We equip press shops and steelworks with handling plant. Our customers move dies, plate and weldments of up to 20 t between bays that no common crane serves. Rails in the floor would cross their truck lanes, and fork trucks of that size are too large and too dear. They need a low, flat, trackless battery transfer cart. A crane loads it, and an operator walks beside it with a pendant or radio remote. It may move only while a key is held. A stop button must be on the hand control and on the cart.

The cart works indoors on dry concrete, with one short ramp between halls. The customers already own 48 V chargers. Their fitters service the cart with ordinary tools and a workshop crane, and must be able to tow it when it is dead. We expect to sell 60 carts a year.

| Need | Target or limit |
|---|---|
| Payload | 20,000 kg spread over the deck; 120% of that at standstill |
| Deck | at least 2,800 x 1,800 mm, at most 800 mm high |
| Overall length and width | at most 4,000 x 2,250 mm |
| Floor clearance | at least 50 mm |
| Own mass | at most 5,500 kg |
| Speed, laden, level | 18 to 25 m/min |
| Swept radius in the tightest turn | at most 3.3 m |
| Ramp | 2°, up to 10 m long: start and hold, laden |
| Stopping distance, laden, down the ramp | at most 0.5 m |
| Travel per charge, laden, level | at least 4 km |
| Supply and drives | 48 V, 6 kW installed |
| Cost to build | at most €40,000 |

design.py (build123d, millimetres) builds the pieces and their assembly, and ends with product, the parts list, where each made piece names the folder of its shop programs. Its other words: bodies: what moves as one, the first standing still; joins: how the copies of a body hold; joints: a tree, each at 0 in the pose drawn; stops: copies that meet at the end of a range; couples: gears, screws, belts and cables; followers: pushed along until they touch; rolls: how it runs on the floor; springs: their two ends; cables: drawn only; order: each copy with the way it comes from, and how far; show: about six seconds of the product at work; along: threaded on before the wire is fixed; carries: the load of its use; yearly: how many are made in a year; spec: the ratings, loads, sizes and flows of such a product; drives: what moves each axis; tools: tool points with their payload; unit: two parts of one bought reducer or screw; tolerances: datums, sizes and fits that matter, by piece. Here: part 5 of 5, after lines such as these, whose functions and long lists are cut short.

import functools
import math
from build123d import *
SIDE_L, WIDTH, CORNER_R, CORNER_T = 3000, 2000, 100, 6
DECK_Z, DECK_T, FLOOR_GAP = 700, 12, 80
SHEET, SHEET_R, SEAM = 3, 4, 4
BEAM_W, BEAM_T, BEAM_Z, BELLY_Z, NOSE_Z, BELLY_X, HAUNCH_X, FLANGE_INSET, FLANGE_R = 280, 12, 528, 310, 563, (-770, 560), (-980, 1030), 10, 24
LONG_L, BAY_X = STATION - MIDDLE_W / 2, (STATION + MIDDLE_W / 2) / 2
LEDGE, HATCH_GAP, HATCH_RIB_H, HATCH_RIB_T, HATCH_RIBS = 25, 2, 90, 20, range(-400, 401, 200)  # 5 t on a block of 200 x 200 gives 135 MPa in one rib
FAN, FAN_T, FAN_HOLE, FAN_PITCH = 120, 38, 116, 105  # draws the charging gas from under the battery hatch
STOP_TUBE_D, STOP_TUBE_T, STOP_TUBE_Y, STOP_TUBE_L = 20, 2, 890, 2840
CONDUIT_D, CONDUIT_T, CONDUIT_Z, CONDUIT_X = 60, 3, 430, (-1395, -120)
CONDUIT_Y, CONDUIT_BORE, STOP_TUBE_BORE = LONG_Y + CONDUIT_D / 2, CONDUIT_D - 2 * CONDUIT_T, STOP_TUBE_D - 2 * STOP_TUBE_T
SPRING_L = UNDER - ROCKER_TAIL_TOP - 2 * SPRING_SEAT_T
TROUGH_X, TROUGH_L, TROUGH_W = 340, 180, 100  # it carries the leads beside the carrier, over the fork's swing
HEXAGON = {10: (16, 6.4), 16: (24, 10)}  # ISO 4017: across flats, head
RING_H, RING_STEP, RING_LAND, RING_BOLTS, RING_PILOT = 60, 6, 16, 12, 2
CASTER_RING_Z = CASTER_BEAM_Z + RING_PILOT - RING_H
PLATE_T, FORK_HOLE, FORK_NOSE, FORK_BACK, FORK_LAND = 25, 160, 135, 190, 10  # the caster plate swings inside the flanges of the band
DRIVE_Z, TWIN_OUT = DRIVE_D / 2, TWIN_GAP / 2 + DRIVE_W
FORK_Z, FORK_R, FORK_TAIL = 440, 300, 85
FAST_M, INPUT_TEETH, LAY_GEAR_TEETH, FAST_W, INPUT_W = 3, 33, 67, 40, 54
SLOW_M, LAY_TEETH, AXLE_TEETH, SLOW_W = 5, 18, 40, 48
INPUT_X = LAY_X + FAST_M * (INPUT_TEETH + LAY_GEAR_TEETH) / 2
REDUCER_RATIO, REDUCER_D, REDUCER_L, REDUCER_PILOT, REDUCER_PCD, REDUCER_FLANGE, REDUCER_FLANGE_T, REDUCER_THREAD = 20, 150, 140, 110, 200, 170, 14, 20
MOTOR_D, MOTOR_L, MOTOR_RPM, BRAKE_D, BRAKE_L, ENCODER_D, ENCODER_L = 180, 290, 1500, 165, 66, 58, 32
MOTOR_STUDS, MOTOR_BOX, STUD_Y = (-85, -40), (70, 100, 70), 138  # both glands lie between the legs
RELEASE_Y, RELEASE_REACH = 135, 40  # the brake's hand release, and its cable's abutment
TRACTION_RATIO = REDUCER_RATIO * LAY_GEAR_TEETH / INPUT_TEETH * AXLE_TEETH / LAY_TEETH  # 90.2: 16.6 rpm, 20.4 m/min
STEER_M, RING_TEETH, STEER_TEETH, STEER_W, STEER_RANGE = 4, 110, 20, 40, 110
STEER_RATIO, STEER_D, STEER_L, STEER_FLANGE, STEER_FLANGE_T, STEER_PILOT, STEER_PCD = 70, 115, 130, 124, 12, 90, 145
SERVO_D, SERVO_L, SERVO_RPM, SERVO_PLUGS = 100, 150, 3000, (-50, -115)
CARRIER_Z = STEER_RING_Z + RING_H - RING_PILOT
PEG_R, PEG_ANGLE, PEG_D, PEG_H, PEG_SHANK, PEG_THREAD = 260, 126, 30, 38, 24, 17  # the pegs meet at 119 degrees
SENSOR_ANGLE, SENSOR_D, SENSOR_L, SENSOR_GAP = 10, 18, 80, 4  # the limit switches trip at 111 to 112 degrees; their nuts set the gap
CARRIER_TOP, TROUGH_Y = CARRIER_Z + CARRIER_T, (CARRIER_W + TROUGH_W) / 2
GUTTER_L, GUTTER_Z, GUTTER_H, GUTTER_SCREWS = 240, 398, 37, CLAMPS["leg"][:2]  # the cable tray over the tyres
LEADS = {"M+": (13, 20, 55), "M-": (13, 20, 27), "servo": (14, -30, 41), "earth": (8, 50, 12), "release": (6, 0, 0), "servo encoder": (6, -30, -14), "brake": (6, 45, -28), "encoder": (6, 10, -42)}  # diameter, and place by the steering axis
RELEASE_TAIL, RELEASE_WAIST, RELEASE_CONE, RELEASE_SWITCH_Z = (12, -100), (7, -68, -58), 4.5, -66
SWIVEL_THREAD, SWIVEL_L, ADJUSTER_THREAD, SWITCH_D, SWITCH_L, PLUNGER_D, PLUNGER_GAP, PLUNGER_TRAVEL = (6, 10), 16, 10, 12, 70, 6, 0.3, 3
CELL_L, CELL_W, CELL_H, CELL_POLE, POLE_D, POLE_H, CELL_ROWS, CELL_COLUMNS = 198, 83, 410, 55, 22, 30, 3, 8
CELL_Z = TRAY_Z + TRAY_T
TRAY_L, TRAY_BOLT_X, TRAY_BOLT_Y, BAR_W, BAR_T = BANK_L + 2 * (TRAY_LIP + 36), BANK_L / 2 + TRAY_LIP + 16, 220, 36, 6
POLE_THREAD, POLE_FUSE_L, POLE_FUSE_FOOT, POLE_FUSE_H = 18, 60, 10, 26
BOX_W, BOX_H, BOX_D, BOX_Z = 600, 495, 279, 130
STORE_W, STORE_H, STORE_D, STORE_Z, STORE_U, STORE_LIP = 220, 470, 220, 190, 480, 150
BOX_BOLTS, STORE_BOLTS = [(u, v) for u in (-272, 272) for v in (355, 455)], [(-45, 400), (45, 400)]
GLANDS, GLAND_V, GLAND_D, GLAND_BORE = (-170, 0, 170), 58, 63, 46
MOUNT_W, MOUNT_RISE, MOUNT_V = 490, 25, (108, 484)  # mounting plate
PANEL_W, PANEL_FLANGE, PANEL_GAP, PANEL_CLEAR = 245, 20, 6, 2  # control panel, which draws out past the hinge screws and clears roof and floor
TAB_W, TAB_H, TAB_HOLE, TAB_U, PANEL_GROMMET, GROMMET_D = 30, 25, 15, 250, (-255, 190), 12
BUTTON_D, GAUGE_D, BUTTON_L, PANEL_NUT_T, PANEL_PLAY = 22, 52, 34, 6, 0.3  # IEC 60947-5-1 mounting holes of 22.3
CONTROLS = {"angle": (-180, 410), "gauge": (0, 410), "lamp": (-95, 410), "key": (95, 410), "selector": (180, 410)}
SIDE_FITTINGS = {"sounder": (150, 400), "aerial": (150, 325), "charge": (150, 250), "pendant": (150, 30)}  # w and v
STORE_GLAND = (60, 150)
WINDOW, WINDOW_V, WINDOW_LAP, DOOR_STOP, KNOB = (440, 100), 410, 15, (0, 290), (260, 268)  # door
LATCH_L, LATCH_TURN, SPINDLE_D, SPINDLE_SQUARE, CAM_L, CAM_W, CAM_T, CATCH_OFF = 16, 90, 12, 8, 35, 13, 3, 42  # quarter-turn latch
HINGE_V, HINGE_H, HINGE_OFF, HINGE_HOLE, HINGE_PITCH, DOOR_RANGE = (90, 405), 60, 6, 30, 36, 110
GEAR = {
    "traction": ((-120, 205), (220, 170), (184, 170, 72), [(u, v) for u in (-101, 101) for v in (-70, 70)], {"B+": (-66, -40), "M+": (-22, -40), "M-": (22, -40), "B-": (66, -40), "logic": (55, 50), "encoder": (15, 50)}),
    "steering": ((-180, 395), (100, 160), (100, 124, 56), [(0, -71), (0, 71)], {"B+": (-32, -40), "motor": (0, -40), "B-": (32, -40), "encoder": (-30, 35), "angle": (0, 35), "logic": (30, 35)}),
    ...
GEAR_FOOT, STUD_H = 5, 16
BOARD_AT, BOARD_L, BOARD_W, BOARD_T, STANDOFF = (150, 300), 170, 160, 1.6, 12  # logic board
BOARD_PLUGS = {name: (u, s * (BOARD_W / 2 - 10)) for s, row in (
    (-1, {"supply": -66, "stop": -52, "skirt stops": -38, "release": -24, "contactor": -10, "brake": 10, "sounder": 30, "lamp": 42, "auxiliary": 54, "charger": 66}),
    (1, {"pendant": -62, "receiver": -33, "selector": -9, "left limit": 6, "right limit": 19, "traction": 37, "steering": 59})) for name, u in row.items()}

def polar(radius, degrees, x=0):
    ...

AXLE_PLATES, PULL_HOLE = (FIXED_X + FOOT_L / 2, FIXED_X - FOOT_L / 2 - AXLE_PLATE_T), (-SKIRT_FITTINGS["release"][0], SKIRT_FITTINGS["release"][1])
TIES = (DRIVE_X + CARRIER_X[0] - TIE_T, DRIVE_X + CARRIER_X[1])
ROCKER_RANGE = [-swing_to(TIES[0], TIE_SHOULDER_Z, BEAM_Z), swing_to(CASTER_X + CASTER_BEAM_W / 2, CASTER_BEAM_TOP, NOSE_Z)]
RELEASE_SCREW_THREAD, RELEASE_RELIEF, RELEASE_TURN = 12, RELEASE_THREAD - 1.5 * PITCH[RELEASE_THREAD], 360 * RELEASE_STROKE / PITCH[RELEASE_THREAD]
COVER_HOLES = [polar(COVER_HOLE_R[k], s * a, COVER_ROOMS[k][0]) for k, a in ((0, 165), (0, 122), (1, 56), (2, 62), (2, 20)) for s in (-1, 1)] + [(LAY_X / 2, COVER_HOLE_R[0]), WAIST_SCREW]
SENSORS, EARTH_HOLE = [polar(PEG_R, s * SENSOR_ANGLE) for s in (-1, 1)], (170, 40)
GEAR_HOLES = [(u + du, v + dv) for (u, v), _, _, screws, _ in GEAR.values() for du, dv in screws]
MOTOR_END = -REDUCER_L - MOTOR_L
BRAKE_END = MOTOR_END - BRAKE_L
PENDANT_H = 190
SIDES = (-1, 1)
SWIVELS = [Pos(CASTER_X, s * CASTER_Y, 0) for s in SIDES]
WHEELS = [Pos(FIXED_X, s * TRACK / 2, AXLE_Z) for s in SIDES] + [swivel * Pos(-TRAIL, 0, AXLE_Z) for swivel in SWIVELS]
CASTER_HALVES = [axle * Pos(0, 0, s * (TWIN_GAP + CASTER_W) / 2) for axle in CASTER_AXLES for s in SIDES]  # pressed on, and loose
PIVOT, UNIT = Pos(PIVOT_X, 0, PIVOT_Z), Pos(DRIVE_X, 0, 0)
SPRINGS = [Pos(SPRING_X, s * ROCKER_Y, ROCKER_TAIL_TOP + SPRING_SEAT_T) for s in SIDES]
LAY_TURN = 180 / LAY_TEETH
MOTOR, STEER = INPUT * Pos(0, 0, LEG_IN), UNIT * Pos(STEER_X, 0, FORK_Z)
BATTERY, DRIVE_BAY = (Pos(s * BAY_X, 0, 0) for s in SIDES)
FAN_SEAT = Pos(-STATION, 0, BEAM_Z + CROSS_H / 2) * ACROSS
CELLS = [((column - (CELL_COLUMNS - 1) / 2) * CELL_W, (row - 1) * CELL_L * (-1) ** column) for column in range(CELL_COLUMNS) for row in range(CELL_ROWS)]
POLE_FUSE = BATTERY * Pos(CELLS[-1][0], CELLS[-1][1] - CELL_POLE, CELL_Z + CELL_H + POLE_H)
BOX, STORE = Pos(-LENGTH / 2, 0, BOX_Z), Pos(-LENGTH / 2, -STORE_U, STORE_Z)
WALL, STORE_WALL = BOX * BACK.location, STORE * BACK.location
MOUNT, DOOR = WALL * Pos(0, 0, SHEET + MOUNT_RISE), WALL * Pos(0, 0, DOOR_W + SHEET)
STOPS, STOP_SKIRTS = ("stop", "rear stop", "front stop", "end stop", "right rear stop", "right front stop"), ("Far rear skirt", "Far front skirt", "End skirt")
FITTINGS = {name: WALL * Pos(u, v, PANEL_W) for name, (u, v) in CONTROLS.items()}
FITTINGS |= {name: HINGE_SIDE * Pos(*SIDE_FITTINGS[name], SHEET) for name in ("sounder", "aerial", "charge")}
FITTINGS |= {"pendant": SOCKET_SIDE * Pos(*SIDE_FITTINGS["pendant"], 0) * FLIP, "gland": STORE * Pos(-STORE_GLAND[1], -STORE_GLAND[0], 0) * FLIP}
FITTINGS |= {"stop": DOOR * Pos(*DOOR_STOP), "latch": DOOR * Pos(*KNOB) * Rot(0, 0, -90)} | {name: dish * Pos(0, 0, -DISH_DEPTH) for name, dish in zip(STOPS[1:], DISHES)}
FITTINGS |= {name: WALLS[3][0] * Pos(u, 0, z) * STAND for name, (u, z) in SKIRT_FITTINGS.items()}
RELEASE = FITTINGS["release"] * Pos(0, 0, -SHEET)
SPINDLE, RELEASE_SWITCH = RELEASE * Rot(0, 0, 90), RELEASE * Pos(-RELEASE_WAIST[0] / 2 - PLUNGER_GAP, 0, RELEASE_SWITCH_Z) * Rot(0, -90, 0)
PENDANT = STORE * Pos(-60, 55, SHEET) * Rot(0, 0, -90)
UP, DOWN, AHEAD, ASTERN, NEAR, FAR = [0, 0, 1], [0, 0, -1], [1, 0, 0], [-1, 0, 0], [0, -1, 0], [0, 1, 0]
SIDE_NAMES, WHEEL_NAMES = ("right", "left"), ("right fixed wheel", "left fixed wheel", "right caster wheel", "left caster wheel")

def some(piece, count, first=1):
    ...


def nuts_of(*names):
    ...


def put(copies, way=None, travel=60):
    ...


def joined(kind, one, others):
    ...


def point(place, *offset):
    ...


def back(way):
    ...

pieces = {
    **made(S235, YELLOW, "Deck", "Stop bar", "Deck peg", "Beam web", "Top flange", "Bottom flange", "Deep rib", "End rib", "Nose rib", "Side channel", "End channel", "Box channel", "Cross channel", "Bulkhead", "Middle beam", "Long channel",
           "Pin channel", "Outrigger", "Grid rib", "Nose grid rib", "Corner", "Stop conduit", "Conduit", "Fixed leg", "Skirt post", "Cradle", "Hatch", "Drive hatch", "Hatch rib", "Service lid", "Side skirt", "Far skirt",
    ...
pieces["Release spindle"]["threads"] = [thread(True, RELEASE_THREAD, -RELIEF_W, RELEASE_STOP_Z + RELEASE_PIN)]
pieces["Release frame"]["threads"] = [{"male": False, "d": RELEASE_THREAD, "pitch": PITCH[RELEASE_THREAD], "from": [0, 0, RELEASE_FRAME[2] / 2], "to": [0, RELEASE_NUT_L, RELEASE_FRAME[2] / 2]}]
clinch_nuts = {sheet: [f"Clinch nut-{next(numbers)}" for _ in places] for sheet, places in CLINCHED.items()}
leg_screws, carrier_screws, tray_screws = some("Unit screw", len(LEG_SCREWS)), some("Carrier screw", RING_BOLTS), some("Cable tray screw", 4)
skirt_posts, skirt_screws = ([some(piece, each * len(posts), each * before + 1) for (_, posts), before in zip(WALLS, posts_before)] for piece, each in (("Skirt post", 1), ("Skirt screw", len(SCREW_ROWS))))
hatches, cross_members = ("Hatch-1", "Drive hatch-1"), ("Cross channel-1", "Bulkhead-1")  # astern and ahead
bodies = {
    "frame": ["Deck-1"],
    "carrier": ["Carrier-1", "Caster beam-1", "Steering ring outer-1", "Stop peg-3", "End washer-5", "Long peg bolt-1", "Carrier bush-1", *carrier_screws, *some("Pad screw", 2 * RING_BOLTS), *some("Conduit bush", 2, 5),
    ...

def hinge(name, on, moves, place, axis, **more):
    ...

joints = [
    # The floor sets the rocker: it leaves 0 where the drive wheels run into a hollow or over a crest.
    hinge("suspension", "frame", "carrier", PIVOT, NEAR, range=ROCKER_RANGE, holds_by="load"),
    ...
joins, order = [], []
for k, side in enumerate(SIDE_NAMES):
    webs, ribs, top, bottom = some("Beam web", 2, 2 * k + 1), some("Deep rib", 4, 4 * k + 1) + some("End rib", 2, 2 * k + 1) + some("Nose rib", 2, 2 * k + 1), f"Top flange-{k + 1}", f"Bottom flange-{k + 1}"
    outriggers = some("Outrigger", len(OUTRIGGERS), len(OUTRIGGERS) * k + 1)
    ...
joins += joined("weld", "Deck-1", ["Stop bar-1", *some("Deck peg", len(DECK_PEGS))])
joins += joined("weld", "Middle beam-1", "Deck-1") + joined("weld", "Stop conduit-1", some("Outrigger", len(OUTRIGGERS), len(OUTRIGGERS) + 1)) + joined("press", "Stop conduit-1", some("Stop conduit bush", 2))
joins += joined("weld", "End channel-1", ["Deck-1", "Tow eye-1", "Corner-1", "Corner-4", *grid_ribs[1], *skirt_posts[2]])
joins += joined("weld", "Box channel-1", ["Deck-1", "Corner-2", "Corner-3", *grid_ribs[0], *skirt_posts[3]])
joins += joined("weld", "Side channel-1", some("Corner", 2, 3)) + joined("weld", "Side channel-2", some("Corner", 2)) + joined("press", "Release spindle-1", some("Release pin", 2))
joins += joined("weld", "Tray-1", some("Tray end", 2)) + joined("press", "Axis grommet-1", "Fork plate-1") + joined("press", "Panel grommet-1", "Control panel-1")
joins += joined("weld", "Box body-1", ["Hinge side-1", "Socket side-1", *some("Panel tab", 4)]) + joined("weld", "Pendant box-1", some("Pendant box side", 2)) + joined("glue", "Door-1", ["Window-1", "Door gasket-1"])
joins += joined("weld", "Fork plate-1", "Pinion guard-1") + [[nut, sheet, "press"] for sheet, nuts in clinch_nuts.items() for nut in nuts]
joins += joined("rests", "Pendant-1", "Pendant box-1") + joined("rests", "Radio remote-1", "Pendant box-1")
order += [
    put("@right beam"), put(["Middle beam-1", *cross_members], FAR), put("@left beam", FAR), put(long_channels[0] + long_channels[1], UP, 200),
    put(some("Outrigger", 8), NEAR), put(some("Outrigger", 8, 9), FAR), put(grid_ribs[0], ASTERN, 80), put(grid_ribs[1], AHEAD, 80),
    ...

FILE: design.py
for k, name in enumerate(WHEEL_NAMES):
    hubs, c = (2 * k + 1, 2 * k + 2), k - 1
    if k < 2:
        axle, on, (core, band, tread) = f"Load axle-{k + 1}", "frame", (f"{piece}-{k + 1}" for piece in ("Wheel core", "Load band", "Load tyre"))
        steps, bodies[name] = [put(axle), put(core, FAR, 350), put([band, tread], FAR, 350)], [axle, core, band, tread]
    else:
        axle, on, loose, washers = f"Caster axle-{c}", f"{SIDE_NAMES[k - 2]} caster", f"{SIDE_NAMES[k - 2]} loose wheel", some("Thrust washer", 2, 2 * c - 1)
        (core, band, tread), half = ([f"{piece}-{j}" for piece in ("Caster core", "Caster band", "Caster tyre")] for j in (2 * c - 1, 2 * c))
        bodies[name], bodies[loose] = [axle, core, band, tread, *washers, f"Thrust sleeve-{c}"], [*half, f"Wheel bush-{c}"]
        joins += joined("press", half[0], [half[1], f"Wheel bush-{c}"])
        order += [{"group": loose, "steps": [put(half[0]), put(half[1:], FAR, 140), put(f"Wheel bush-{c}", FAR, 140)]}]
        steps = [put(axle), put(core, NEAR, 220), put([band, tread], NEAR, 220), put(washers[0], FAR, 220), put(f"@{loose}", FAR, 220), put(washers[1], FAR, 100), put(f"Thrust sleeve-{c}", FAR, 100)]
    joins += joined("press", core, [axle, band])
    for j, way in zip(hubs, (NEAR, FAR)):
        housing, rings = f"Bearing housing-{j}", [f"Load bearing inner-{j}", f"Load bearing outer-{j}"]
        joins += [[rings[0], axle, "press"], [f"Load seal-{j}", housing, "press"], [f"Dowel-{j}", housing, "press"]]
        order += [{"group": f"housing {j}", "steps": [put(housing), put(f"Load seal-{j}", way, 70), put(rings, way), put(f"Dowel-{j}", UP, 20)]}]
        steps += [put(f"@housing {j}", way, 90), put(f"Lock nut-{j}", way, 30), put(f"Bearing cap-{j}", way, 30), put(some("Cap screw", 4, 4 * j - 3), way, 30), put(f"Grease nipple-{j}", way, 20)]
    bodies[name] += [f"{piece}-{j}" for piece in ("Load bearing inner", "Lock nut") for j in hubs]
    order += [{"group": name, "steps": steps}]
    bodies[on] = [*bodies.get(on, []), *some("Housing bolt", 4, 4 * k + 1), *some("Cap screw", 8, 8 * k + 1),
                  *[f"{piece}-{j}" for piece in ("Bearing housing", "Load seal", "Load bearing outer", "Bearing cap", "Grease nipple", "Dowel") for j in hubs]]
    if k >= 2:
        bolts = some("Ring bolt", RING_BOLTS, RING_BOLTS * (k - 2) + 1)
        bodies[on] += [f"Caster plate-{c}", f"Caster ring inner-{c}", *some("Fork leg", 2, 2 * c - 1), *bolts]
        joints += [hinge(f"{SIDE_NAMES[k - 2]} swivel", "carrier", on, SWIVELS[k - 2] * Pos(0, 0, CASTER_RING_Z + RING_H / 2), UP)]
        order += [{"group": on, "steps": [put(f"Caster plate-{c}"), put(some("Fork leg", 2, 2 * c - 1), DOWN)]}, put([f"Caster ring inner-{c}", f"Caster ring outer-{c}"], DOWN, 450),
                  put(some("Pad screw", RING_BOLTS, RING_BOLTS * (k - 2) + 1), DOWN, 90), put(f"@{on}", DOWN, 400), put(bolts, DOWN)]
    joints += [hinge(name, on, name, WHEELS[k], FAR)] + ([hinge(loose, name, loose, CASTER_HALVES[2 * c - 1], FAR)] if k >= 2 else [])
    order += [put(f"@{name}", DOWN, 400), put(some("Housing bolt", 4, 4 * k + 1), DOWN, 90)]

joins += [[f"{inner}-{k}", outer.format(k), "press"] for k in (1, 2) for inner, outer in (("Drive band", "Drive core-{}"), ("Drive core", "Drive axle-1"), ("Drive bearing inner", "Drive axle-1"), ("Lay bearing inner", "Layshaft-1"), ("Stop peg", "Fork plate-1"))]
joins += joined("press", "Gear leg-1", ["Drive seal-1", *some("Cover dowel", 2), *some("Dowel", 2, 9)]) + joined("press", "Outer leg-1", ["Drive seal-2", *some("Dowel", 2, 11)])
joins += joined("press", "Carrier-1", ["Stop peg-3", "Carrier bush-1"]) + joined("press", "Axle gear-1", "Drive axle-1")
joins += joined("press", "Lay gear-1", "Layshaft-1")  # shrunk on warm, it holds 3,400 N m against 2,440 under the full brake; its key is only a reserve
joins += joined("press", "Drive bearing outer-1", "Gear leg-1") + [[f"Sleeve O-ring-{k}", f"Seal sleeve-{k}", "press"] for k in (1, 2)]
order += [
    *[{"group": f"sleeve {k}", "steps": [put(f"Seal sleeve-{k}"), put(f"Sleeve O-ring-{k}", way, 20)]} for k, way in ((1, NEAR), (2, FAR))],
    {"group": "twin wheels", "steps": [put("Drive axle-1"), put(some("Wheel key", 2), AHEAD, 20), put("Drive core-1", FAR, 180), put(["Drive band-1", "Drive tyre-1"], FAR, 180), put("Drive core-2", NEAR, 280),
                                       put(["Drive band-2", "Drive tyre-2"], NEAR, 280), put("@sleeve 1", NEAR, 160), put("@sleeve 2", FAR)]},
    {"group": "gear leg", "steps": [put("Gear leg-1"), put("Drive seal-1", NEAR), put(["Drive bearing inner-1", "Drive bearing outer-1"], NEAR), put(some("Cover dowel", 2), NEAR, 20), put(some("Dowel", 2, 9), UP, 20), put("Oil plug-2", FAR, 20)]},
    {"group": "outer leg", "steps": [put("Outer leg-1"), put("Drive seal-2", FAR), put(["Drive bearing inner-2", "Drive bearing outer-2"], FAR), put(some("Dowel", 2, 11), UP, 20)]},
    {"group": "layshaft", "steps": [put("Layshaft-1"), put("Lay key-1", [polar(1, LAY_TURN)[0], 0, polar(1, LAY_TURN)[1]], 20), put("Lay gear-1", FAR, 70),
                                    put(["Lay bearing inner-1", "Lay bearing outer-1"], FAR, 30)]},
    {"group": "turntable", "steps": [put("Fork plate-1"), put("Pinion guard-1", UP), put("Axis grommet-1", UP, 30), put(some("Stop peg", 2), UP, 30), put(some("End washer", 2, 3), DOWN, 20), put(some("Peg bolt", 2), DOWN, 30),
                                     put(["Steering ring inner-1", "Steering ring outer-1"], UP), put(some("Ring bolt", RING_BOLTS, 2 * RING_BOLTS + 1), DOWN),
                                     put("Earth bolt-1", DOWN, 30), put(["Steering reducer-1", "Steering reducer output-1", "Steering motor-1", "Steering rotor-1"], DOWN, 80), put(some("Steering screw", 4), DOWN, 40),
                                     put("Steering pinion-1", UP), put("End washer-2", UP, 20), put("Pinion bolt-2", UP, 30)]},
    {"group": "gear motor", "steps": [put([f"{piece}-1" for piece in ("Traction reducer", "Traction reducer output", "Traction motor", "Traction rotor", "Traction brake", "Brake disc", "Traction encoder")]),
                                      put("Input pinion-1", NEAR), put("End washer-1", NEAR, 20), put("Pinion bolt-1", NEAR, 30)]},
    {"group": "cable tray", "steps": [put("Cable tray-1"), put(clinch_nuts["Cable tray-1"][:2], FAR, 10), put(clinch_nuts["Cable tray-1"][2:], NEAR, 10)]},
    {"group": "drive unit", "steps": [
        put("@twin wheels"), put("@gear leg", NEAR, 150), put("@outer leg", FAR), put("End plate-2", FAR, 20), put("End bolt-2", FAR, 40), put("Drive cap-1", FAR, 30), put(some("Cap screw", 4, 33), FAR, 30), put("Grease nipple-9", FAR, 20),
        put("@layshaft", NEAR, 120), put("Axle gear-1", NEAR, 120), put(["Lay bearing inner-2", "Lay bearing outer-2"], NEAR, 40), put("End plate-1", NEAR, 40),
        put("End bolt-1", NEAR, 40), put("Gear cover-1", NEAR, 130), put(some("Cover screw", len(COVER_HOLES)), NEAR, 130), put(["Oil plug-1", "Breather-1"], NEAR, 20),
        put("@gear motor", FAR, 400), put(some("Reducer screw", 4), FAR, 40), put("@cable tray", UP), put(tray_screws[:2], NEAR), put(tray_screws[2:], FAR), put("@turntable", UP, 320), put(leg_screws, UP, 90)]},
    put("@drive unit", DOWN, 550), put(carrier_screws, UP, 80), put("Battery fan-1", AHEAD), put(some("Fan screw", 4), AHEAD),
    {"group": "tray", "steps": [put("Tray-1"), put(some("Tray end", 2), UP, 400)]},
    put("@tray", UP, 620), put(some("Tray bolt", 4), UP, 620), *[put(cell, UP, 620) for cell in some("Cell", len(CELLS))], put(some("Hold-down bar", 2), UP, 200), put(some("Bar screw", 4), UP, 30),
    *[{"put": [nut], "path": [[0, 0, -30], [80 * way, 0, 0], [0, 0, 260]]} for nut, way in zip(some("Bar nut", 4), 2 * SIDES)], put("Pole fuse-1", UP, 160), put("Pole bolt-1", UP, 160),
    *[{"group": skirt.lower(), "steps": [put(f"{skirt}-1"), put(clinch_nuts[f"{skirt}-1"], back(way), 10), put(f"Stop dish-{k}", way, 30), put(some("Dish screw", 4, 4 * k - 3), way, 20),
                                         put(f"Stop button-{k + 1}", way), put(nuts_of(STOPS[k]), back(way), 40)]}
      for k, (skirt, way) in enumerate(zip(STOP_SKIRTS, (FAR, FAR, AHEAD)), 1)],
    {"group": "side skirt", "steps": [put("Side skirt-1"), put(clinch_nuts["Side skirt-1"], FAR, 10), put(some("Stop dish", 2, 4), NEAR, 30), put(some("Dish screw", 8, 13), NEAR, 20),
                                      put(some("Stop button", 2, 5), NEAR), put(nuts_of(*STOPS[4:]), FAR, 40)]},
    {"group": "release spindle", "steps": [put("Release spindle-1"), put("Cable swivel-1", AHEAD, 20)]},
    {"group": "release switch", "steps": [put(["Release switch-1", "Release plunger-1"]), put("Release switch nut-1", NEAR, 50)]},
    {"group": "brake release", "steps": [put("Release frame-1"), put("Cable adjuster-1", AHEAD, 20), put("@release spindle", ASTERN, 130),
                                         put("Release pin-1", UP, 40), put("@release switch", FAR)]},
    {"group": "box skirt", "steps": [put("Box skirt-1"), put("Battery isolator-1", ASTERN), put(nuts_of("isolator"), AHEAD, 40), put("@brake release", AHEAD), put(some("Release screw", 2), ASTERN, 20),
                                     put("Handwheel-1", ASTERN, 30), put("Release pin-2", UP, 80)]},
    put("@side skirt", NEAR), put(skirt_screws[0], NEAR, 20), put("@far rear skirt", FAR), put("Far skirt-1", FAR), put("@far front skirt", FAR), put(skirt_screws[1], FAR, 20),
    put("@end skirt", AHEAD), put(skirt_screws[2], AHEAD, 20), put("@box skirt", ASTERN, 180), put(skirt_screws[3], ASTERN, 20),
    *[{"group": tab, "steps": [put(tab), put(clinch_nuts[tab], AHEAD, 10)]} for tab in some("Panel tab", 4)],
    {"group": "control box", "steps": [put("Box body-1"), put("Hinge side-1", FAR), put("Socket side-1", NEAR), *[put(f"@{tab}", ASTERN) for tab in some("Panel tab", 4)], put(clinch_nuts["Hinge side-1"], NEAR, 10)]},
    {"group": "mounting plate", "steps": [put("Mounting plate-1"), put(clinch_nuts["Mounting plate-1"], AHEAD, 30)]},
    put("@control box", ASTERN), {"put": ["@mounting plate"], "path": [[-10, 0, 0], [0, 0, -TAB_H], [-300, 0, 0]]}, put(some("Box screw", 4), ASTERN, 300), put(some("Cable gland", 3), ASTERN, 320), put(some("Gland nut", 3), AHEAD, 40),
    put([f"{piece}-1" for piece in ("Traction controller", "Steering drive", "Main contactor", "Precharge module", "Main fuse", "Steering fuse", "Converter", "Radio receiver")], ASTERN, 300), put(some("Switchgear screw", len(GEAR_HOLES)), ASTERN, 100),
    put(some("Standoff", 4), ASTERN, 20), put("Logic board-1", ASTERN, 280), put(some("Board screw", 4), ASTERN, 20),
    put(["Sounder-1", "Aerial-1", "Charge socket-1"], FAR), put("Pendant socket-1", NEAR),
    *[{"put": nuts_of(name), "path": [[0, y, 0], [-200, 0, 0]]} for name, y in (("sounder", -40), ("aerial", -40), ("charge", -40), ("pendant", 90))],
    {"group": "panel", "steps": [put("Control panel-1"), put(clinch_nuts["Control panel-1"], AHEAD, 10), put(["Door catch-1", "Panel grommet-1"], ASTERN, 20),
                                 put(["Lamp-1", "Power switch-1", "Selector-1", "Charge gauge-1", "Steering gauge-1"], ASTERN), put(nuts_of(*CONTROLS), AHEAD, 40)]},
    put("@panel", ASTERN, 100), put(some("Panel screw", 4), ASTERN, 20),
    {"group": "door", "steps": [put("Door-1"), put(clinch_nuts["Door-1"], AHEAD, 10), put(["Window-1", "Door gasket-1"], AHEAD, 20), put("Stop button-1", ASTERN), put(["Latch housing-1", "Door knob-1"], ASTERN, 30),
                                put(nuts_of("stop", "latch"), AHEAD, 40), put("Latch cam-1", AHEAD, 20), put("Latch screw-1", AHEAD, 20),
                                put(["Hinge leaf-1", "Door leaf-1"], ASTERN), put(["Hinge leaf-2", "Door leaf-2"], ASTERN), put(some("Hinge screw", 4, 5), ASTERN, 20)]},
    {"put": ["@door"], "path": [[0, 18, 0], [-60, 0, 0]]}, put(some("Hinge screw", 4), FAR, 20),
    {"group": "pendant box", "steps": [put("Pendant box-1"), put("Pendant box side-1", NEAR), put("Pendant box side-2", FAR), put("Pendant gland-1", DOWN), {"put": nuts_of("gland"), "path": [[0, 0, STORE_LIP + 20], [-STORE_D, 0, 0]]}]},
    put("@pendant box", ASTERN, 240), put(some("Box screw", 2, 5), ASTERN, 30),
    *[{"put": [copy], "path": [[0, 0, STORE_LIP + 10], [-STORE_D, 0, 0]]} for copy in ("Radio remote-1", "Pendant-1")],
    *[{"group": f"hatch {k + 1}", "steps": [put(hatches[k]), put(some("Hatch rib", len(HATCH_RIBS), len(HATCH_RIBS) * k + 1), DOWN)]} for k in range(2)],
    put("@hatch 1", UP, 120), put("@hatch 2", UP, 120), put("Service lid-1", UP), put(some("Lid screw", 4), UP, 30),
]


def cable(d, finish, *stretches):
    """A cable along corner points, given body by body; each corner is rounded to four diameters."""
    stops = [(body, Vector(*p)) for body, points in stretches for p in points]
    ways = [(b - a).normalized() for (_, a), (_, b) in zip(stops, stops[1:])]
    through = [(*stops[0], ways[0])]
    for (body, p), before, after in zip(stops[1:], ways, ways[1:]):
        cut = 4 * d * math.tan(math.radians(before.get_angle(after)) / 2)
        through += [(body, p - before * cut, before), (body, p + after * cut, after)] if cut > 0.1 else [(body, p, after)]
    through += [(*stops[-1], ways[-1])]
    return {"d": d, "finish": finish, "through": [[body, [round(v, 1) for v in p], [round(v, 3) for v in way]] for body, p, way in through]}


def terminal(device, name, lift):
    """A terminal in the control box, and the point in front of it at which its lead turns."""
    if device == "board":
        (u, v), (du, dv), w = BOARD_AT, BOARD_PLUGS[name], STANDOFF + BOARD_T
    else:
        (u, v), (du, dv), w = GEAR[device][0], GEAR[device][4][name], GEAR[device][2][2] + STUD_H
    return [point(MOUNT, u + du, v + dv, w), point(MOUNT, u + du, v + dv, lift)]


def behind(name, dv, lift=None):
    """A terminal on the tail of a panel fitting, and the point behind it."""
    tail = point(FITTINGS[name], 0, dv, -BUTTON_L)
    return [tail, [point(MOUNT, 0, 0, lift)[0], *tail[1:]] if lift else point(FITTINGS[name], 0, dv, -BUTTON_L - 50)]


def jumper(d, finish, start, end):
    return cable(d, finish, ("frame", start + end[::-1]))


def through_gland(k, du, dv, lift):
    return [point(MOUNT, GLANDS[k] + du, GLAND_V + dv, lift), point(WALL, GLANDS[k] + du, GLAND_V + dv, -110)]


LOOP_Z, GUTTER_LEAD_Z, LEAD_DROP_X, SAG = CARRIER_TOP + 74, GUTTER_Z + 12, -BAY_X - TRAY_L / 2, 45


def in_conduit(side, du, dv):
    """From behind the box skirt through a conduit, and down into the slack before the rocker."""
    lane, z = side * CONDUIT_Y - du, CONDUIT_Z + dv
    return [(CONDUIT_X[0] - 100, lane, z), (CONDUIT_X[1] + 30, lane, z), (CONDUIT_X[1] + 85, lane, z - SAG)]


def on_rocker(side, du, dv):
    """Through the rear tie, and along a trough."""
    lane, z = side * CONDUIT_Y - du, CONDUIT_Z + dv
    return [(TIES[0] - 20, lane, z), (TIES[0] + 60, lane, z), *[(x, side * TROUGH_Y - du, CARRIER_Z + 20 + dv) for x in (TROUGH_X - TROUGH_L / 2 - 25, TROUGH_X + TROUGH_L / 3)]]


def down_the_axis(name, finish, first, side, du, dv, last):
    """A lead that goes on over the carrier between two ribs of the hatch, down through the grommet in the fork plate, and along the cable tray."""
    d, x, y = LEADS[name]
    return cable(d, finish, ("frame", first), ("carrier", [*on_rocker(side, du, dv), point(UNIT, x, side * 160, LOOP_Z), point(UNIT, x, y, LOOP_Z)]), ("drive fork", [point(UNIT, x, y, GUTTER_LEAD_Z), *last]))


def drive_lead(name, finish, start, side, du, dv, lift, last):
    return down_the_axis(name, finish, terminal(*start, lift) + through_gland(1 - side, du, dv, lift) + in_conduit(side, du, dv), side, du, dv, last)


def on_tray(x, y):
    return point(UNIT, x, y, GUTTER_LEAD_Z)


def over_motor(name, x, z):
    """From the cable tray over the terminal box, to a place z along the traction motor."""
    return [on_tray(INPUT_X + x, LEADS[name][2]), point(MOTOR, x, GUTTER_LEAD_Z - DRIVE_Z, z)]


def stop_tail(name, du, dv=0, reach=0):
    """A terminal on the side of a stop button's tail, or a point beside it."""
    return point(FITTINGS[name], du * (BUTTON_D / 2 + reach), dv, 6 - BUTTON_L)


def pole(k, plus, lift=0):
    x, y = CELLS[k]
    return point(BATTERY, x, y + CELL_POLE * (-1) ** (k // CELL_ROWS) * (1 if plus else -1), CELL_Z + CELL_H + POLE_H + lift)


def cell_link(k):
    a, b = Vector(*pole(k, True, -12)), Vector(*pole(k + 1, False, -12))
    rim = (b - a).normalized() * POLE_D / 2
    return cable(13, "black rubber", ("frame", [tuple(a + rim), tuple(b - rim)]))


def under_the_axle(y, z, end_y):
    """A battery lead's way from the tray to the room behind the box skirt."""
    return [(LEAD_DROP_X, y, z), (LEAD_DROP_X - 110, y, z), (AXLE_PLATES[1], end_y, z)]


# Supply rails and what hangs on them
#   48 V, 24 cells of 320 Ah: 300 A fuse on the plus pole, 50 mm2 leads, isolator, 250 A main fuse, main contactor. 147 A rated, 315 A for seconds.
#     traction motor (110 A, 220 A peak): traction controller, 400 A, by two 35 mm2 leads; its encoder by a screened lead
#     steering motor (37 A, 95 A peak): 63 A fuse, steering drive, by 4 x 6 mm2; its absolute encoder by a screened lead; the drive gives the angle to board and steering gauge
#   48 V control, 10 A fuse: power switch, converter, charge gauge, and the precharge module, which fills both drives' capacitors with 2.4 A before the contactor closes.
#   The charge socket has a fuse of 80 A. Its pilot contacts tell the board to bar travel; by its auxiliary contacts the charger runs the battery fan (24 V), 150 m3/h where 21 are needed.
#   24 V, 6 A from the converter: logic board, receiver, pendant, selector, limit switches, sounder (Q10), lamp (Q11), the drives' opto inputs (Q12 to Q16)
#   24 V behind the stop chain: contactor coil (0.4 A, Q1) and traction brake (2 A, Q2). In it, normally closed, lie the buttons of door, skirts and pendant, the switch of the brake release, and the receiver's stop relay,
#     which the remote's button or a lost signal opens, and which the selector bridges only for the pendant. Each of them cuts both drives and sets the brake, so the cart cannot drive with its brake wound off.
#     Both coils discharge against suppressor diodes of 56 V: the brake sets in about 0.06 s, after 20 mm of travel.
#   5 V, made on the board: the microcontroller. It lifts the brake only while the contactor reports shut and both drives ready, sets it at standstill, will not start on a welded contactor,
#     and steers straight ahead after switching on and after each stop, before it lets the cart travel. The drive unit is bonded to the box by a 16 mm2 wire.
#     It reads six keys of the pendant or the remote: forward, back, left, right, unlock, and fast, which changes between the two speed steps; it starts in the slow one.
# A lead of several cores is drawn as one, without plugs, lugs, clips and pole bolts; leads that cross lie over each other; the pendant's 5 m cord is drawn without its coils
PLUS, MINUS, SIGNAL, POWER = "red rubber", "black rubber", "grey rubber", "orange rubber"
STUD_X, GLAND_Z, STOP_TUBE_Z = -MOTOR_BOX[0] / 2 - STUD_H, BOX_Z + GLAND_V, BEAM_Z - STOP_TUBE_D / 2
isolator_in, isolator_out, plus_lug = behind("isolator", 14)[0], behind("isolator", -14)[0], point(POLE_FUSE, 0, CELL_POLE + CELL_L / 2, POLE_FUSE_H - 9)
minus_lug, charge_lift, door_lead_w = pole(0, False, -12), SIDE_FITTINGS["charge"][0] - SHEET - MOUNT_RISE, PANEL_W + 22
cables = [
    *[cell_link(k) for k in range(len(CELLS) - 1)],
    cable(13, MINUS, ("frame", [(minus_lug[0] - POLE_D / 2, *minus_lug[1:]), (LEAD_DROP_X, *minus_lug[1:]), *under_the_axle(minus_lug[1], GLAND_Z, -9), through_gland(1, 9, 0, 160)[0], *terminal("traction", "B-", 160)[::-1]])),
    cable(13, PLUS, ("frame", [point(POLE_FUSE, 0, POLE_FUSE_L, POLE_FUSE_H - 9), plus_lug, (LEAD_DROP_X, *plus_lug[1:]), *under_the_axle(plus_lug[1], isolator_in[2], isolator_in[1]), isolator_in])),
    cable(13, PLUS, ("frame", [isolator_out, (AXLE_PLATES[1] - 55, *isolator_out[1:]), (AXLE_PLATES[1] - 55, 9, GLAND_Z), through_gland(1, -9, 0, 135)[0], *terminal("fuse", "in", 135)[::-1]])),
    cable(4, SIGNAL, ("frame", [*behind("charge", 0), through_gland(1, 0, 14, charge_lift)[0], (LEAD_DROP_X, 0, GLAND_Z + 14), (LEAD_DROP_X, 0, BEAM_Z + 12), point(FAN_SEAT, -FAN / 2 - 20, -FAN / 2, FAN_T + 30),
                                point(FAN_SEAT, -FAN / 2 - 20, -FAN / 4, FAN_T / 2), point(FAN_SEAT, -FAN / 2, -FAN / 4, FAN_T / 2)])),
    *[jumper(d, finish, terminal(*a, lift), terminal(*b, lift)) for d, finish, a, b, lift in (
        (13, PLUS, ("fuse", "out"), ("contactor", "in"), 150), (13, PLUS, ("contactor", "out"), ("traction", "B+"), 160), (7, PLUS, ("contactor", "out"), ("steering fuse", "in"), 125),
        (7, PLUS, ("steering fuse", "out"), ("steering", "B+"), 105), (4, PLUS, ("converter", "in+"), ("precharge", "in"), 98), (4, PLUS, ("precharge", "out"), ("contactor", "out"), 108),
        (7, MINUS, ("traction", "B-"), ("steering", "B-"), 135), (4, MINUS, ("traction", "B-"), ("converter", "in-"), 112), (6, SIGNAL, ("converter", "out"), ("board", "supply"), 85),
        (5, SIGNAL, ("board", "contactor"), ("contactor", "coil"), 115), (4, SIGNAL, ("board", "auxiliary"), ("contactor", "auxiliary"), 110), (6, SIGNAL, ("board", "traction"), ("traction", "logic"), 122),
        (6, SIGNAL, ("board", "steering"), ("steering", "logic"), 130), (6, SIGNAL, ("board", "receiver"), ("receiver", "logic"), 92))],

    *[jumper(d, finish, terminal(*a, lift), behind(name, dv, lift)) for d, finish, a, name, dv, lift in (
        (4, PLUS, ("fuse", "control"), "key", 6, 140), (4, PLUS, ("converter", "in+"), "key", -6, 150), (3, PLUS, ("converter", "in+"), "gauge", -14, 158), (3, MINUS, ("converter", "in-"), "gauge", 14, 168),
        (4, SIGNAL, ("steering", "angle"), "angle", -14, 150), (5, SIGNAL, ("board", "lamp"), "lamp", 0, 156), (5, SIGNAL, ("board", "selector"), "selector", 0, 110))],
    *[jumper(d, finish, terminal(*a, SIDE_FITTINGS[name][0] - SHEET - MOUNT_RISE), behind(name, dv)) for d, finish, a, name, dv in (
        (5, SIGNAL, ("board", "sounder"), "sounder", 0), (7, SIGNAL, ("board", "pendant"), "pendant", 0), (8, PLUS, ("fuse", "charge"), "charge", 14), (8, MINUS, ("traction", "B-"), "charge", -14),
        (4, SIGNAL, ("board", "charger"), "charge", 5), (5, MINUS, ("receiver", "aerial"), "aerial", 0))],
    # The stop chain: to the door with a loop at its hinges, and from button to button along the skirts
    cable(5, SIGNAL, ("frame", [*terminal("board", "stop", 104), point(MOUNT, *PANEL_GROMMET, 104), point(WALL, *PANEL_GROMMET, door_lead_w), point(WALL, PANEL_GROMMET[0], 60, door_lead_w)]),
          ("door", [point(WALL, -170, 60, door_lead_w), point(WALL, -170, DOOR_STOP[1], door_lead_w), point(WALL, DOOR_STOP[0] - BUTTON_D / 2, DOOR_STOP[1], door_lead_w)])),
    cable(5, SIGNAL, ("frame", [*terminal("board", "skirt stops", 96), through_gland(0, 0, 18, 96)[0], point(WALL, GLANDS[0], GLAND_V + 18, -62), point(WALL, GLANDS[0] + 90, 150, -62), point(WALL, STOP_TUBE_Y, 150, -62),
                                stop_tail("right rear stop", -1, -4, 80), stop_tail("right rear stop", -1, -4)])),
    cable(5, SIGNAL, ("frame", [stop_tail("right rear stop", -1, 4), stop_tail("right rear stop", -1, 4, 80), point(WALL, STOP_TUBE_Y, 165, -62), point(WALL, -STOP_TUBE_Y, 165, -62),
                                stop_tail("rear stop", 1, -4, 80), stop_tail("rear stop", 1, -4)])),
    cable(5, SIGNAL, ("frame", [stop_tail("rear stop", 1, 4), stop_tail("rear stop", 1, 4, 50), *[(s * SIDE_L / 2, STOP_TUBE_Y, z) for s, z in ((-1, 400), (-1, STOP_TUBE_Z), (1, STOP_TUBE_Z), (1, 400))],
                                stop_tail("front stop", -1, 4, 60), stop_tail("front stop", -1, 4)])),
    cable(5, SIGNAL, ("frame", [stop_tail("front stop", -1, -4), stop_tail("front stop", -1, -4, 80), *[(SIDE_L / 2 + 6, s * STOP_TUBE_Y, z) for s, z in ((1, 380), (1, STOP_TUBE_Z - 14), (-1, STOP_TUBE_Z - 14), (-1, 380))],
                                stop_tail("end stop", -1, 4, 40), stop_tail("end stop", -1, 4)])),
    cable(5, SIGNAL, ("frame", [stop_tail("end stop", -1, -4), stop_tail("end stop", -1, -4, 40), stop_tail("right front stop", 1, -4, 80), stop_tail("right front stop", 1, -4)])),
    cable(8, "black rubber", ("frame", [point(FITTINGS["pendant"], 0, 0, 48), point(STORE, -STORE_GLAND[1], -STORE_GLAND[0], BOX_Z + SIDE_FITTINGS["pendant"][1] - STORE_Z - 25), point(STORE, -STORE_GLAND[1], -STORE_GLAND[0], 300),
                              point(PENDANT, 0, 0, 300 - SHEET), point(PENDANT, 0, 0, PENDANT_H + 24)])),
    *[drive_lead(name, POWER, ("traction", name), 1, du, 6, 145, [on_tray(GUTTER_L / 2 + 12, LEADS[name][2]), *[point(MOTOR, STUD_X - reach, STUD_Y, z - REDUCER_L) for reach in (24, 0)]])
      for name, du, z in (("M+", -8, MOTOR_STUDS[0]), ("M-", 8, MOTOR_STUDS[1]))],
    drive_lead("servo", POWER, ("steering", "motor"), 1, -6, -8, 170, [on_tray(-130, 75), *[point(STEER, 0, 125, z) for z in (-70, SERVO_PLUGS[0] - STEER_L)], point(STEER, 0, SERVO_D / 2 + STUD_H, SERVO_PLUGS[0] - STEER_L)]),
    drive_lead("servo encoder", SIGNAL, ("steering", "encoder"), -1, -9, -8, 176,
               [on_tray(-130, 55), point(STEER, 24, 88, -80), point(STEER, 24, 92, -200), point(STEER, 0, 96, SERVO_PLUGS[1] - STEER_L), point(STEER, 0, SERVO_D / 2 + STUD_H, SERVO_PLUGS[1] - STEER_L)]),
    drive_lead("brake", SIGNAL, ("board", "brake"), -1, 0, 9, 100, [*over_motor("brake", -24, MOTOR_END + 80), point(MOTOR, -125, 80, BRAKE_END + 18), point(MOTOR, -125, 0, BRAKE_END + 18), point(MOTOR, -BRAKE_D / 2 - 12, 0, BRAKE_END + 18)]),
    drive_lead("encoder", SIGNAL, ("traction", "encoder"), -1, 9, 9, 118,
               [*over_motor("encoder", -14, MOTOR_END + 70), point(MOTOR, -100, 100, BRAKE_END - 18), point(MOTOR, -100, 0, BRAKE_END - 18), point(MOTOR, -ENCODER_D / 2 - 12, 0, BRAKE_END - 18)]),
    down_the_axis("earth", "green rubber", [point(WALL, *BOX_BOLTS[0], 2 * SHEET + 10), point(WALL, *BOX_BOLTS[0], 80), point(WALL, BOX_BOLTS[0][0], 130, 80), *through_gland(0, 7, -10, 70), *in_conduit(1, 7, -10)],
                  1, 7, -10, [on_tray(GUTTER_L / 2 + 12, EARTH_HOLE[1]), point(UNIT, *EARTH_HOLE, FORK_Z - HEXAGON[10][1])]),
    # A pull cable lifts the brake, for towing.
    down_the_axis("release", "black plastic", [point(RELEASE, 0, 0, RELEASE_TAIL[1] - SWIVEL_L), (CONDUIT_X[1] - 40, *PULL_HOLE)], 1, 0, 18,
                  [*over_motor("release", 0, MOTOR_END + 140), point(MOTOR, 0, RELEASE_Y, MOTOR_END + 30), point(MOTOR, 0, RELEASE_Y, BRAKE_END + 20 + RELEASE_REACH)]),
    cable(5, SIGNAL, ("frame", [*terminal("board", "release", 88), through_gland(0, 0, -18, 88)[0], point(WALL, GLANDS[0], GLAND_V - 18, RELEASE_SWITCH_Z - SHEET),
                                *[point(RELEASE_SWITCH, 0, v, SWITCH_L + w) for v, w in ((-70, 40), (0, 40), (0, 0))]])),
    *[cable(5, SIGNAL, ("frame", terminal("board", f"{name} limit", 108) + through_gland(2, du, -8, 108) + in_conduit(-1, du, -8)),
            ("carrier", [*on_rocker(-1, du, -8), point(UNIT, -30, -TROUGH_Y - du, CARRIER_TOP + 6), *[point(UNIT, along, -200 - du, CARRIER_TOP + 6) for along in (40, 150)],
                         point(UNIT, x, -120, LOOP_Z + du), point(UNIT, x, y, LOOP_Z + du), point(UNIT, x, y, FORK_Z + PLATE_T + PEG_H + SENSOR_GAP + SENSOR_L)]))
      for name, du, (x, y) in zip(SIDE_NAMES, (9, 0), SENSORS)],
]

product = {
    "name": "20 t trackless battery transfer cart",
    "yearly": 60,
    "pieces": pieces,
    "bodies": bodies,
    "joins": joins,
    "joints": joints,
    "stops": [{"joint": "suspension", "at": ROCKER_RANGE[0], "between": ["Rocker tie-1", "Pin channel-1"]}, {"joint": "suspension", "at": ROCKER_RANGE[1], "between": ["Caster beam-1", "Beam web-2"]},
              {"joint": "door", "at": 0, "between": ["Door gasket-1", "Box body-1"]}, {"joint": "door", "at": DOOR_RANGE, "between": ["Door leaf-1", "Hinge leaf-1"]},
              *[{"joint": "latch", "at": at, "between": ["Latch cam-1", "Latch housing-1"]} for at in (0, LATCH_TURN)],
              {"joint": "brake release", "at": 0, "between": ["Release spindle-1", "Release frame-1"]}, {"joint": "brake release", "at": RELEASE_TURN, "between": ["Release pin-1", "Release frame-1"]},
              *[{"joint": "release plunger", "at": at, "between": ["Release plunger-1", "Release switch-1"]} for at in (0, PLUNGER_TRAVEL)]],
    "followers": [{"joint": "release plunger", "between": ["Release plunger-1", "Release spindle-1"], "toward": -1}],
    "springs": [{"copy": f"Rocker spring-{k}", "from": ["carrier", point(place)], "to": ["frame", point(place, 0, 0, SPRING_L)]} for k, place in enumerate(SPRINGS, 1)],
    "couples": [
        {"follows": "layshaft", "drive": "traction", "ratio": -AXLE_TEETH / LAY_TEETH, "between": ["Layshaft-1", "Axle gear-1"]},
        {"follows": "input shaft", "drive": "layshaft", "ratio": -LAY_GEAR_TEETH / INPUT_TEETH, "between": ["Input pinion-1", "Lay gear-1"]},
        {"follows": "traction rotor", "drive": "input shaft", "ratio": REDUCER_RATIO, "between": ["Traction rotor-1", "Traction reducer output-1"], "unit": True},
        {"follows": "steering pinion", "drive": "steering", "ratio": RING_TEETH / STEER_TEETH, "between": ["Steering pinion-1", "Steering ring outer-1"]},
        {"follows": "steering rotor", "drive": "steering pinion", "ratio": STEER_RATIO, "between": ["Steering rotor-1", "Steering reducer output-1"], "unit": True},
    ],
    # 28.6 N m x 90.2 x 0.9 at the wheels; 4.77 N m x 385 x 0.88 at the steering axis
    "drives": [{"joint": "traction", "by": ["Traction motor-1", "Traction rotor-1"], "rated": 2320, "peak": 4640, "speed": round(6 * MOTOR_RPM / TRACTION_RATIO), "brake": True},
               {"joint": "steering", "by": ["Steering motor-1", "Steering rotor-1"], "rated": 1610, "peak": 4060, "speed": round(6 * SERVO_RPM / STEER_RATIO * STEER_TEETH / RING_TEETH)}],
    "rolls": {"along": AHEAD, "wheels": [["traction", *some("Drive tyre", 2)], *[[name, f"Load tyre-{k + 1}"] for k, name in enumerate(WHEEL_NAMES[:2])],
                                         *[[name, *some("Caster tyre", 2, 2 * k + 1)] for k, name in enumerate(WHEEL_NAMES[2:])]], "driven_by": "traction"},
    "tools": [{"on": "Deck-1", "at": [0, 0, DECK_Z], "payload_kg": 20000}],
    "carries": [{"on": ["Deck-1"], "newtons": 196200}],
    # The dowel holes are reamed through both pieces at a trial assembly, before painting: the cover centred by a mandrel in both layshaft seats, the legs by one through both seal bores
    "tolerances": {"together": [["Gear leg", "Gear cover"], ["Gear leg", "Fork plate"], ["Outer leg", "Fork plate"]]},
    "cables": cables,
    "order": order,
    "show": [{"move": {"traction": 300}, "seconds": 2.4},
             {"move": {"steering": 60, "right swivel": 75, "left swivel": 75}, "seconds": 1.2},
             {"move": {"steering": -60, "right swivel": -75, "left swivel": -75}, "seconds": 2.2},
             {"move": {"steering": 0, "right swivel": -180, "left swivel": -180}, "seconds": 1.2},
             {"move": {"traction": 0}, "seconds": 2.4}],
    # The stop buttons stand out by 16 on both sides
    "spec": {"size": [None, WIDTH + 2 * 16, None], "grams": 4600000, "volts": 48, "watts": 6000,
             "loads": [{"joint": "traction", "newton_metres": 5410}, {"joint": "steering", "newton_metres": 4060}]},  # the full brake, and the steering motor's peak
}
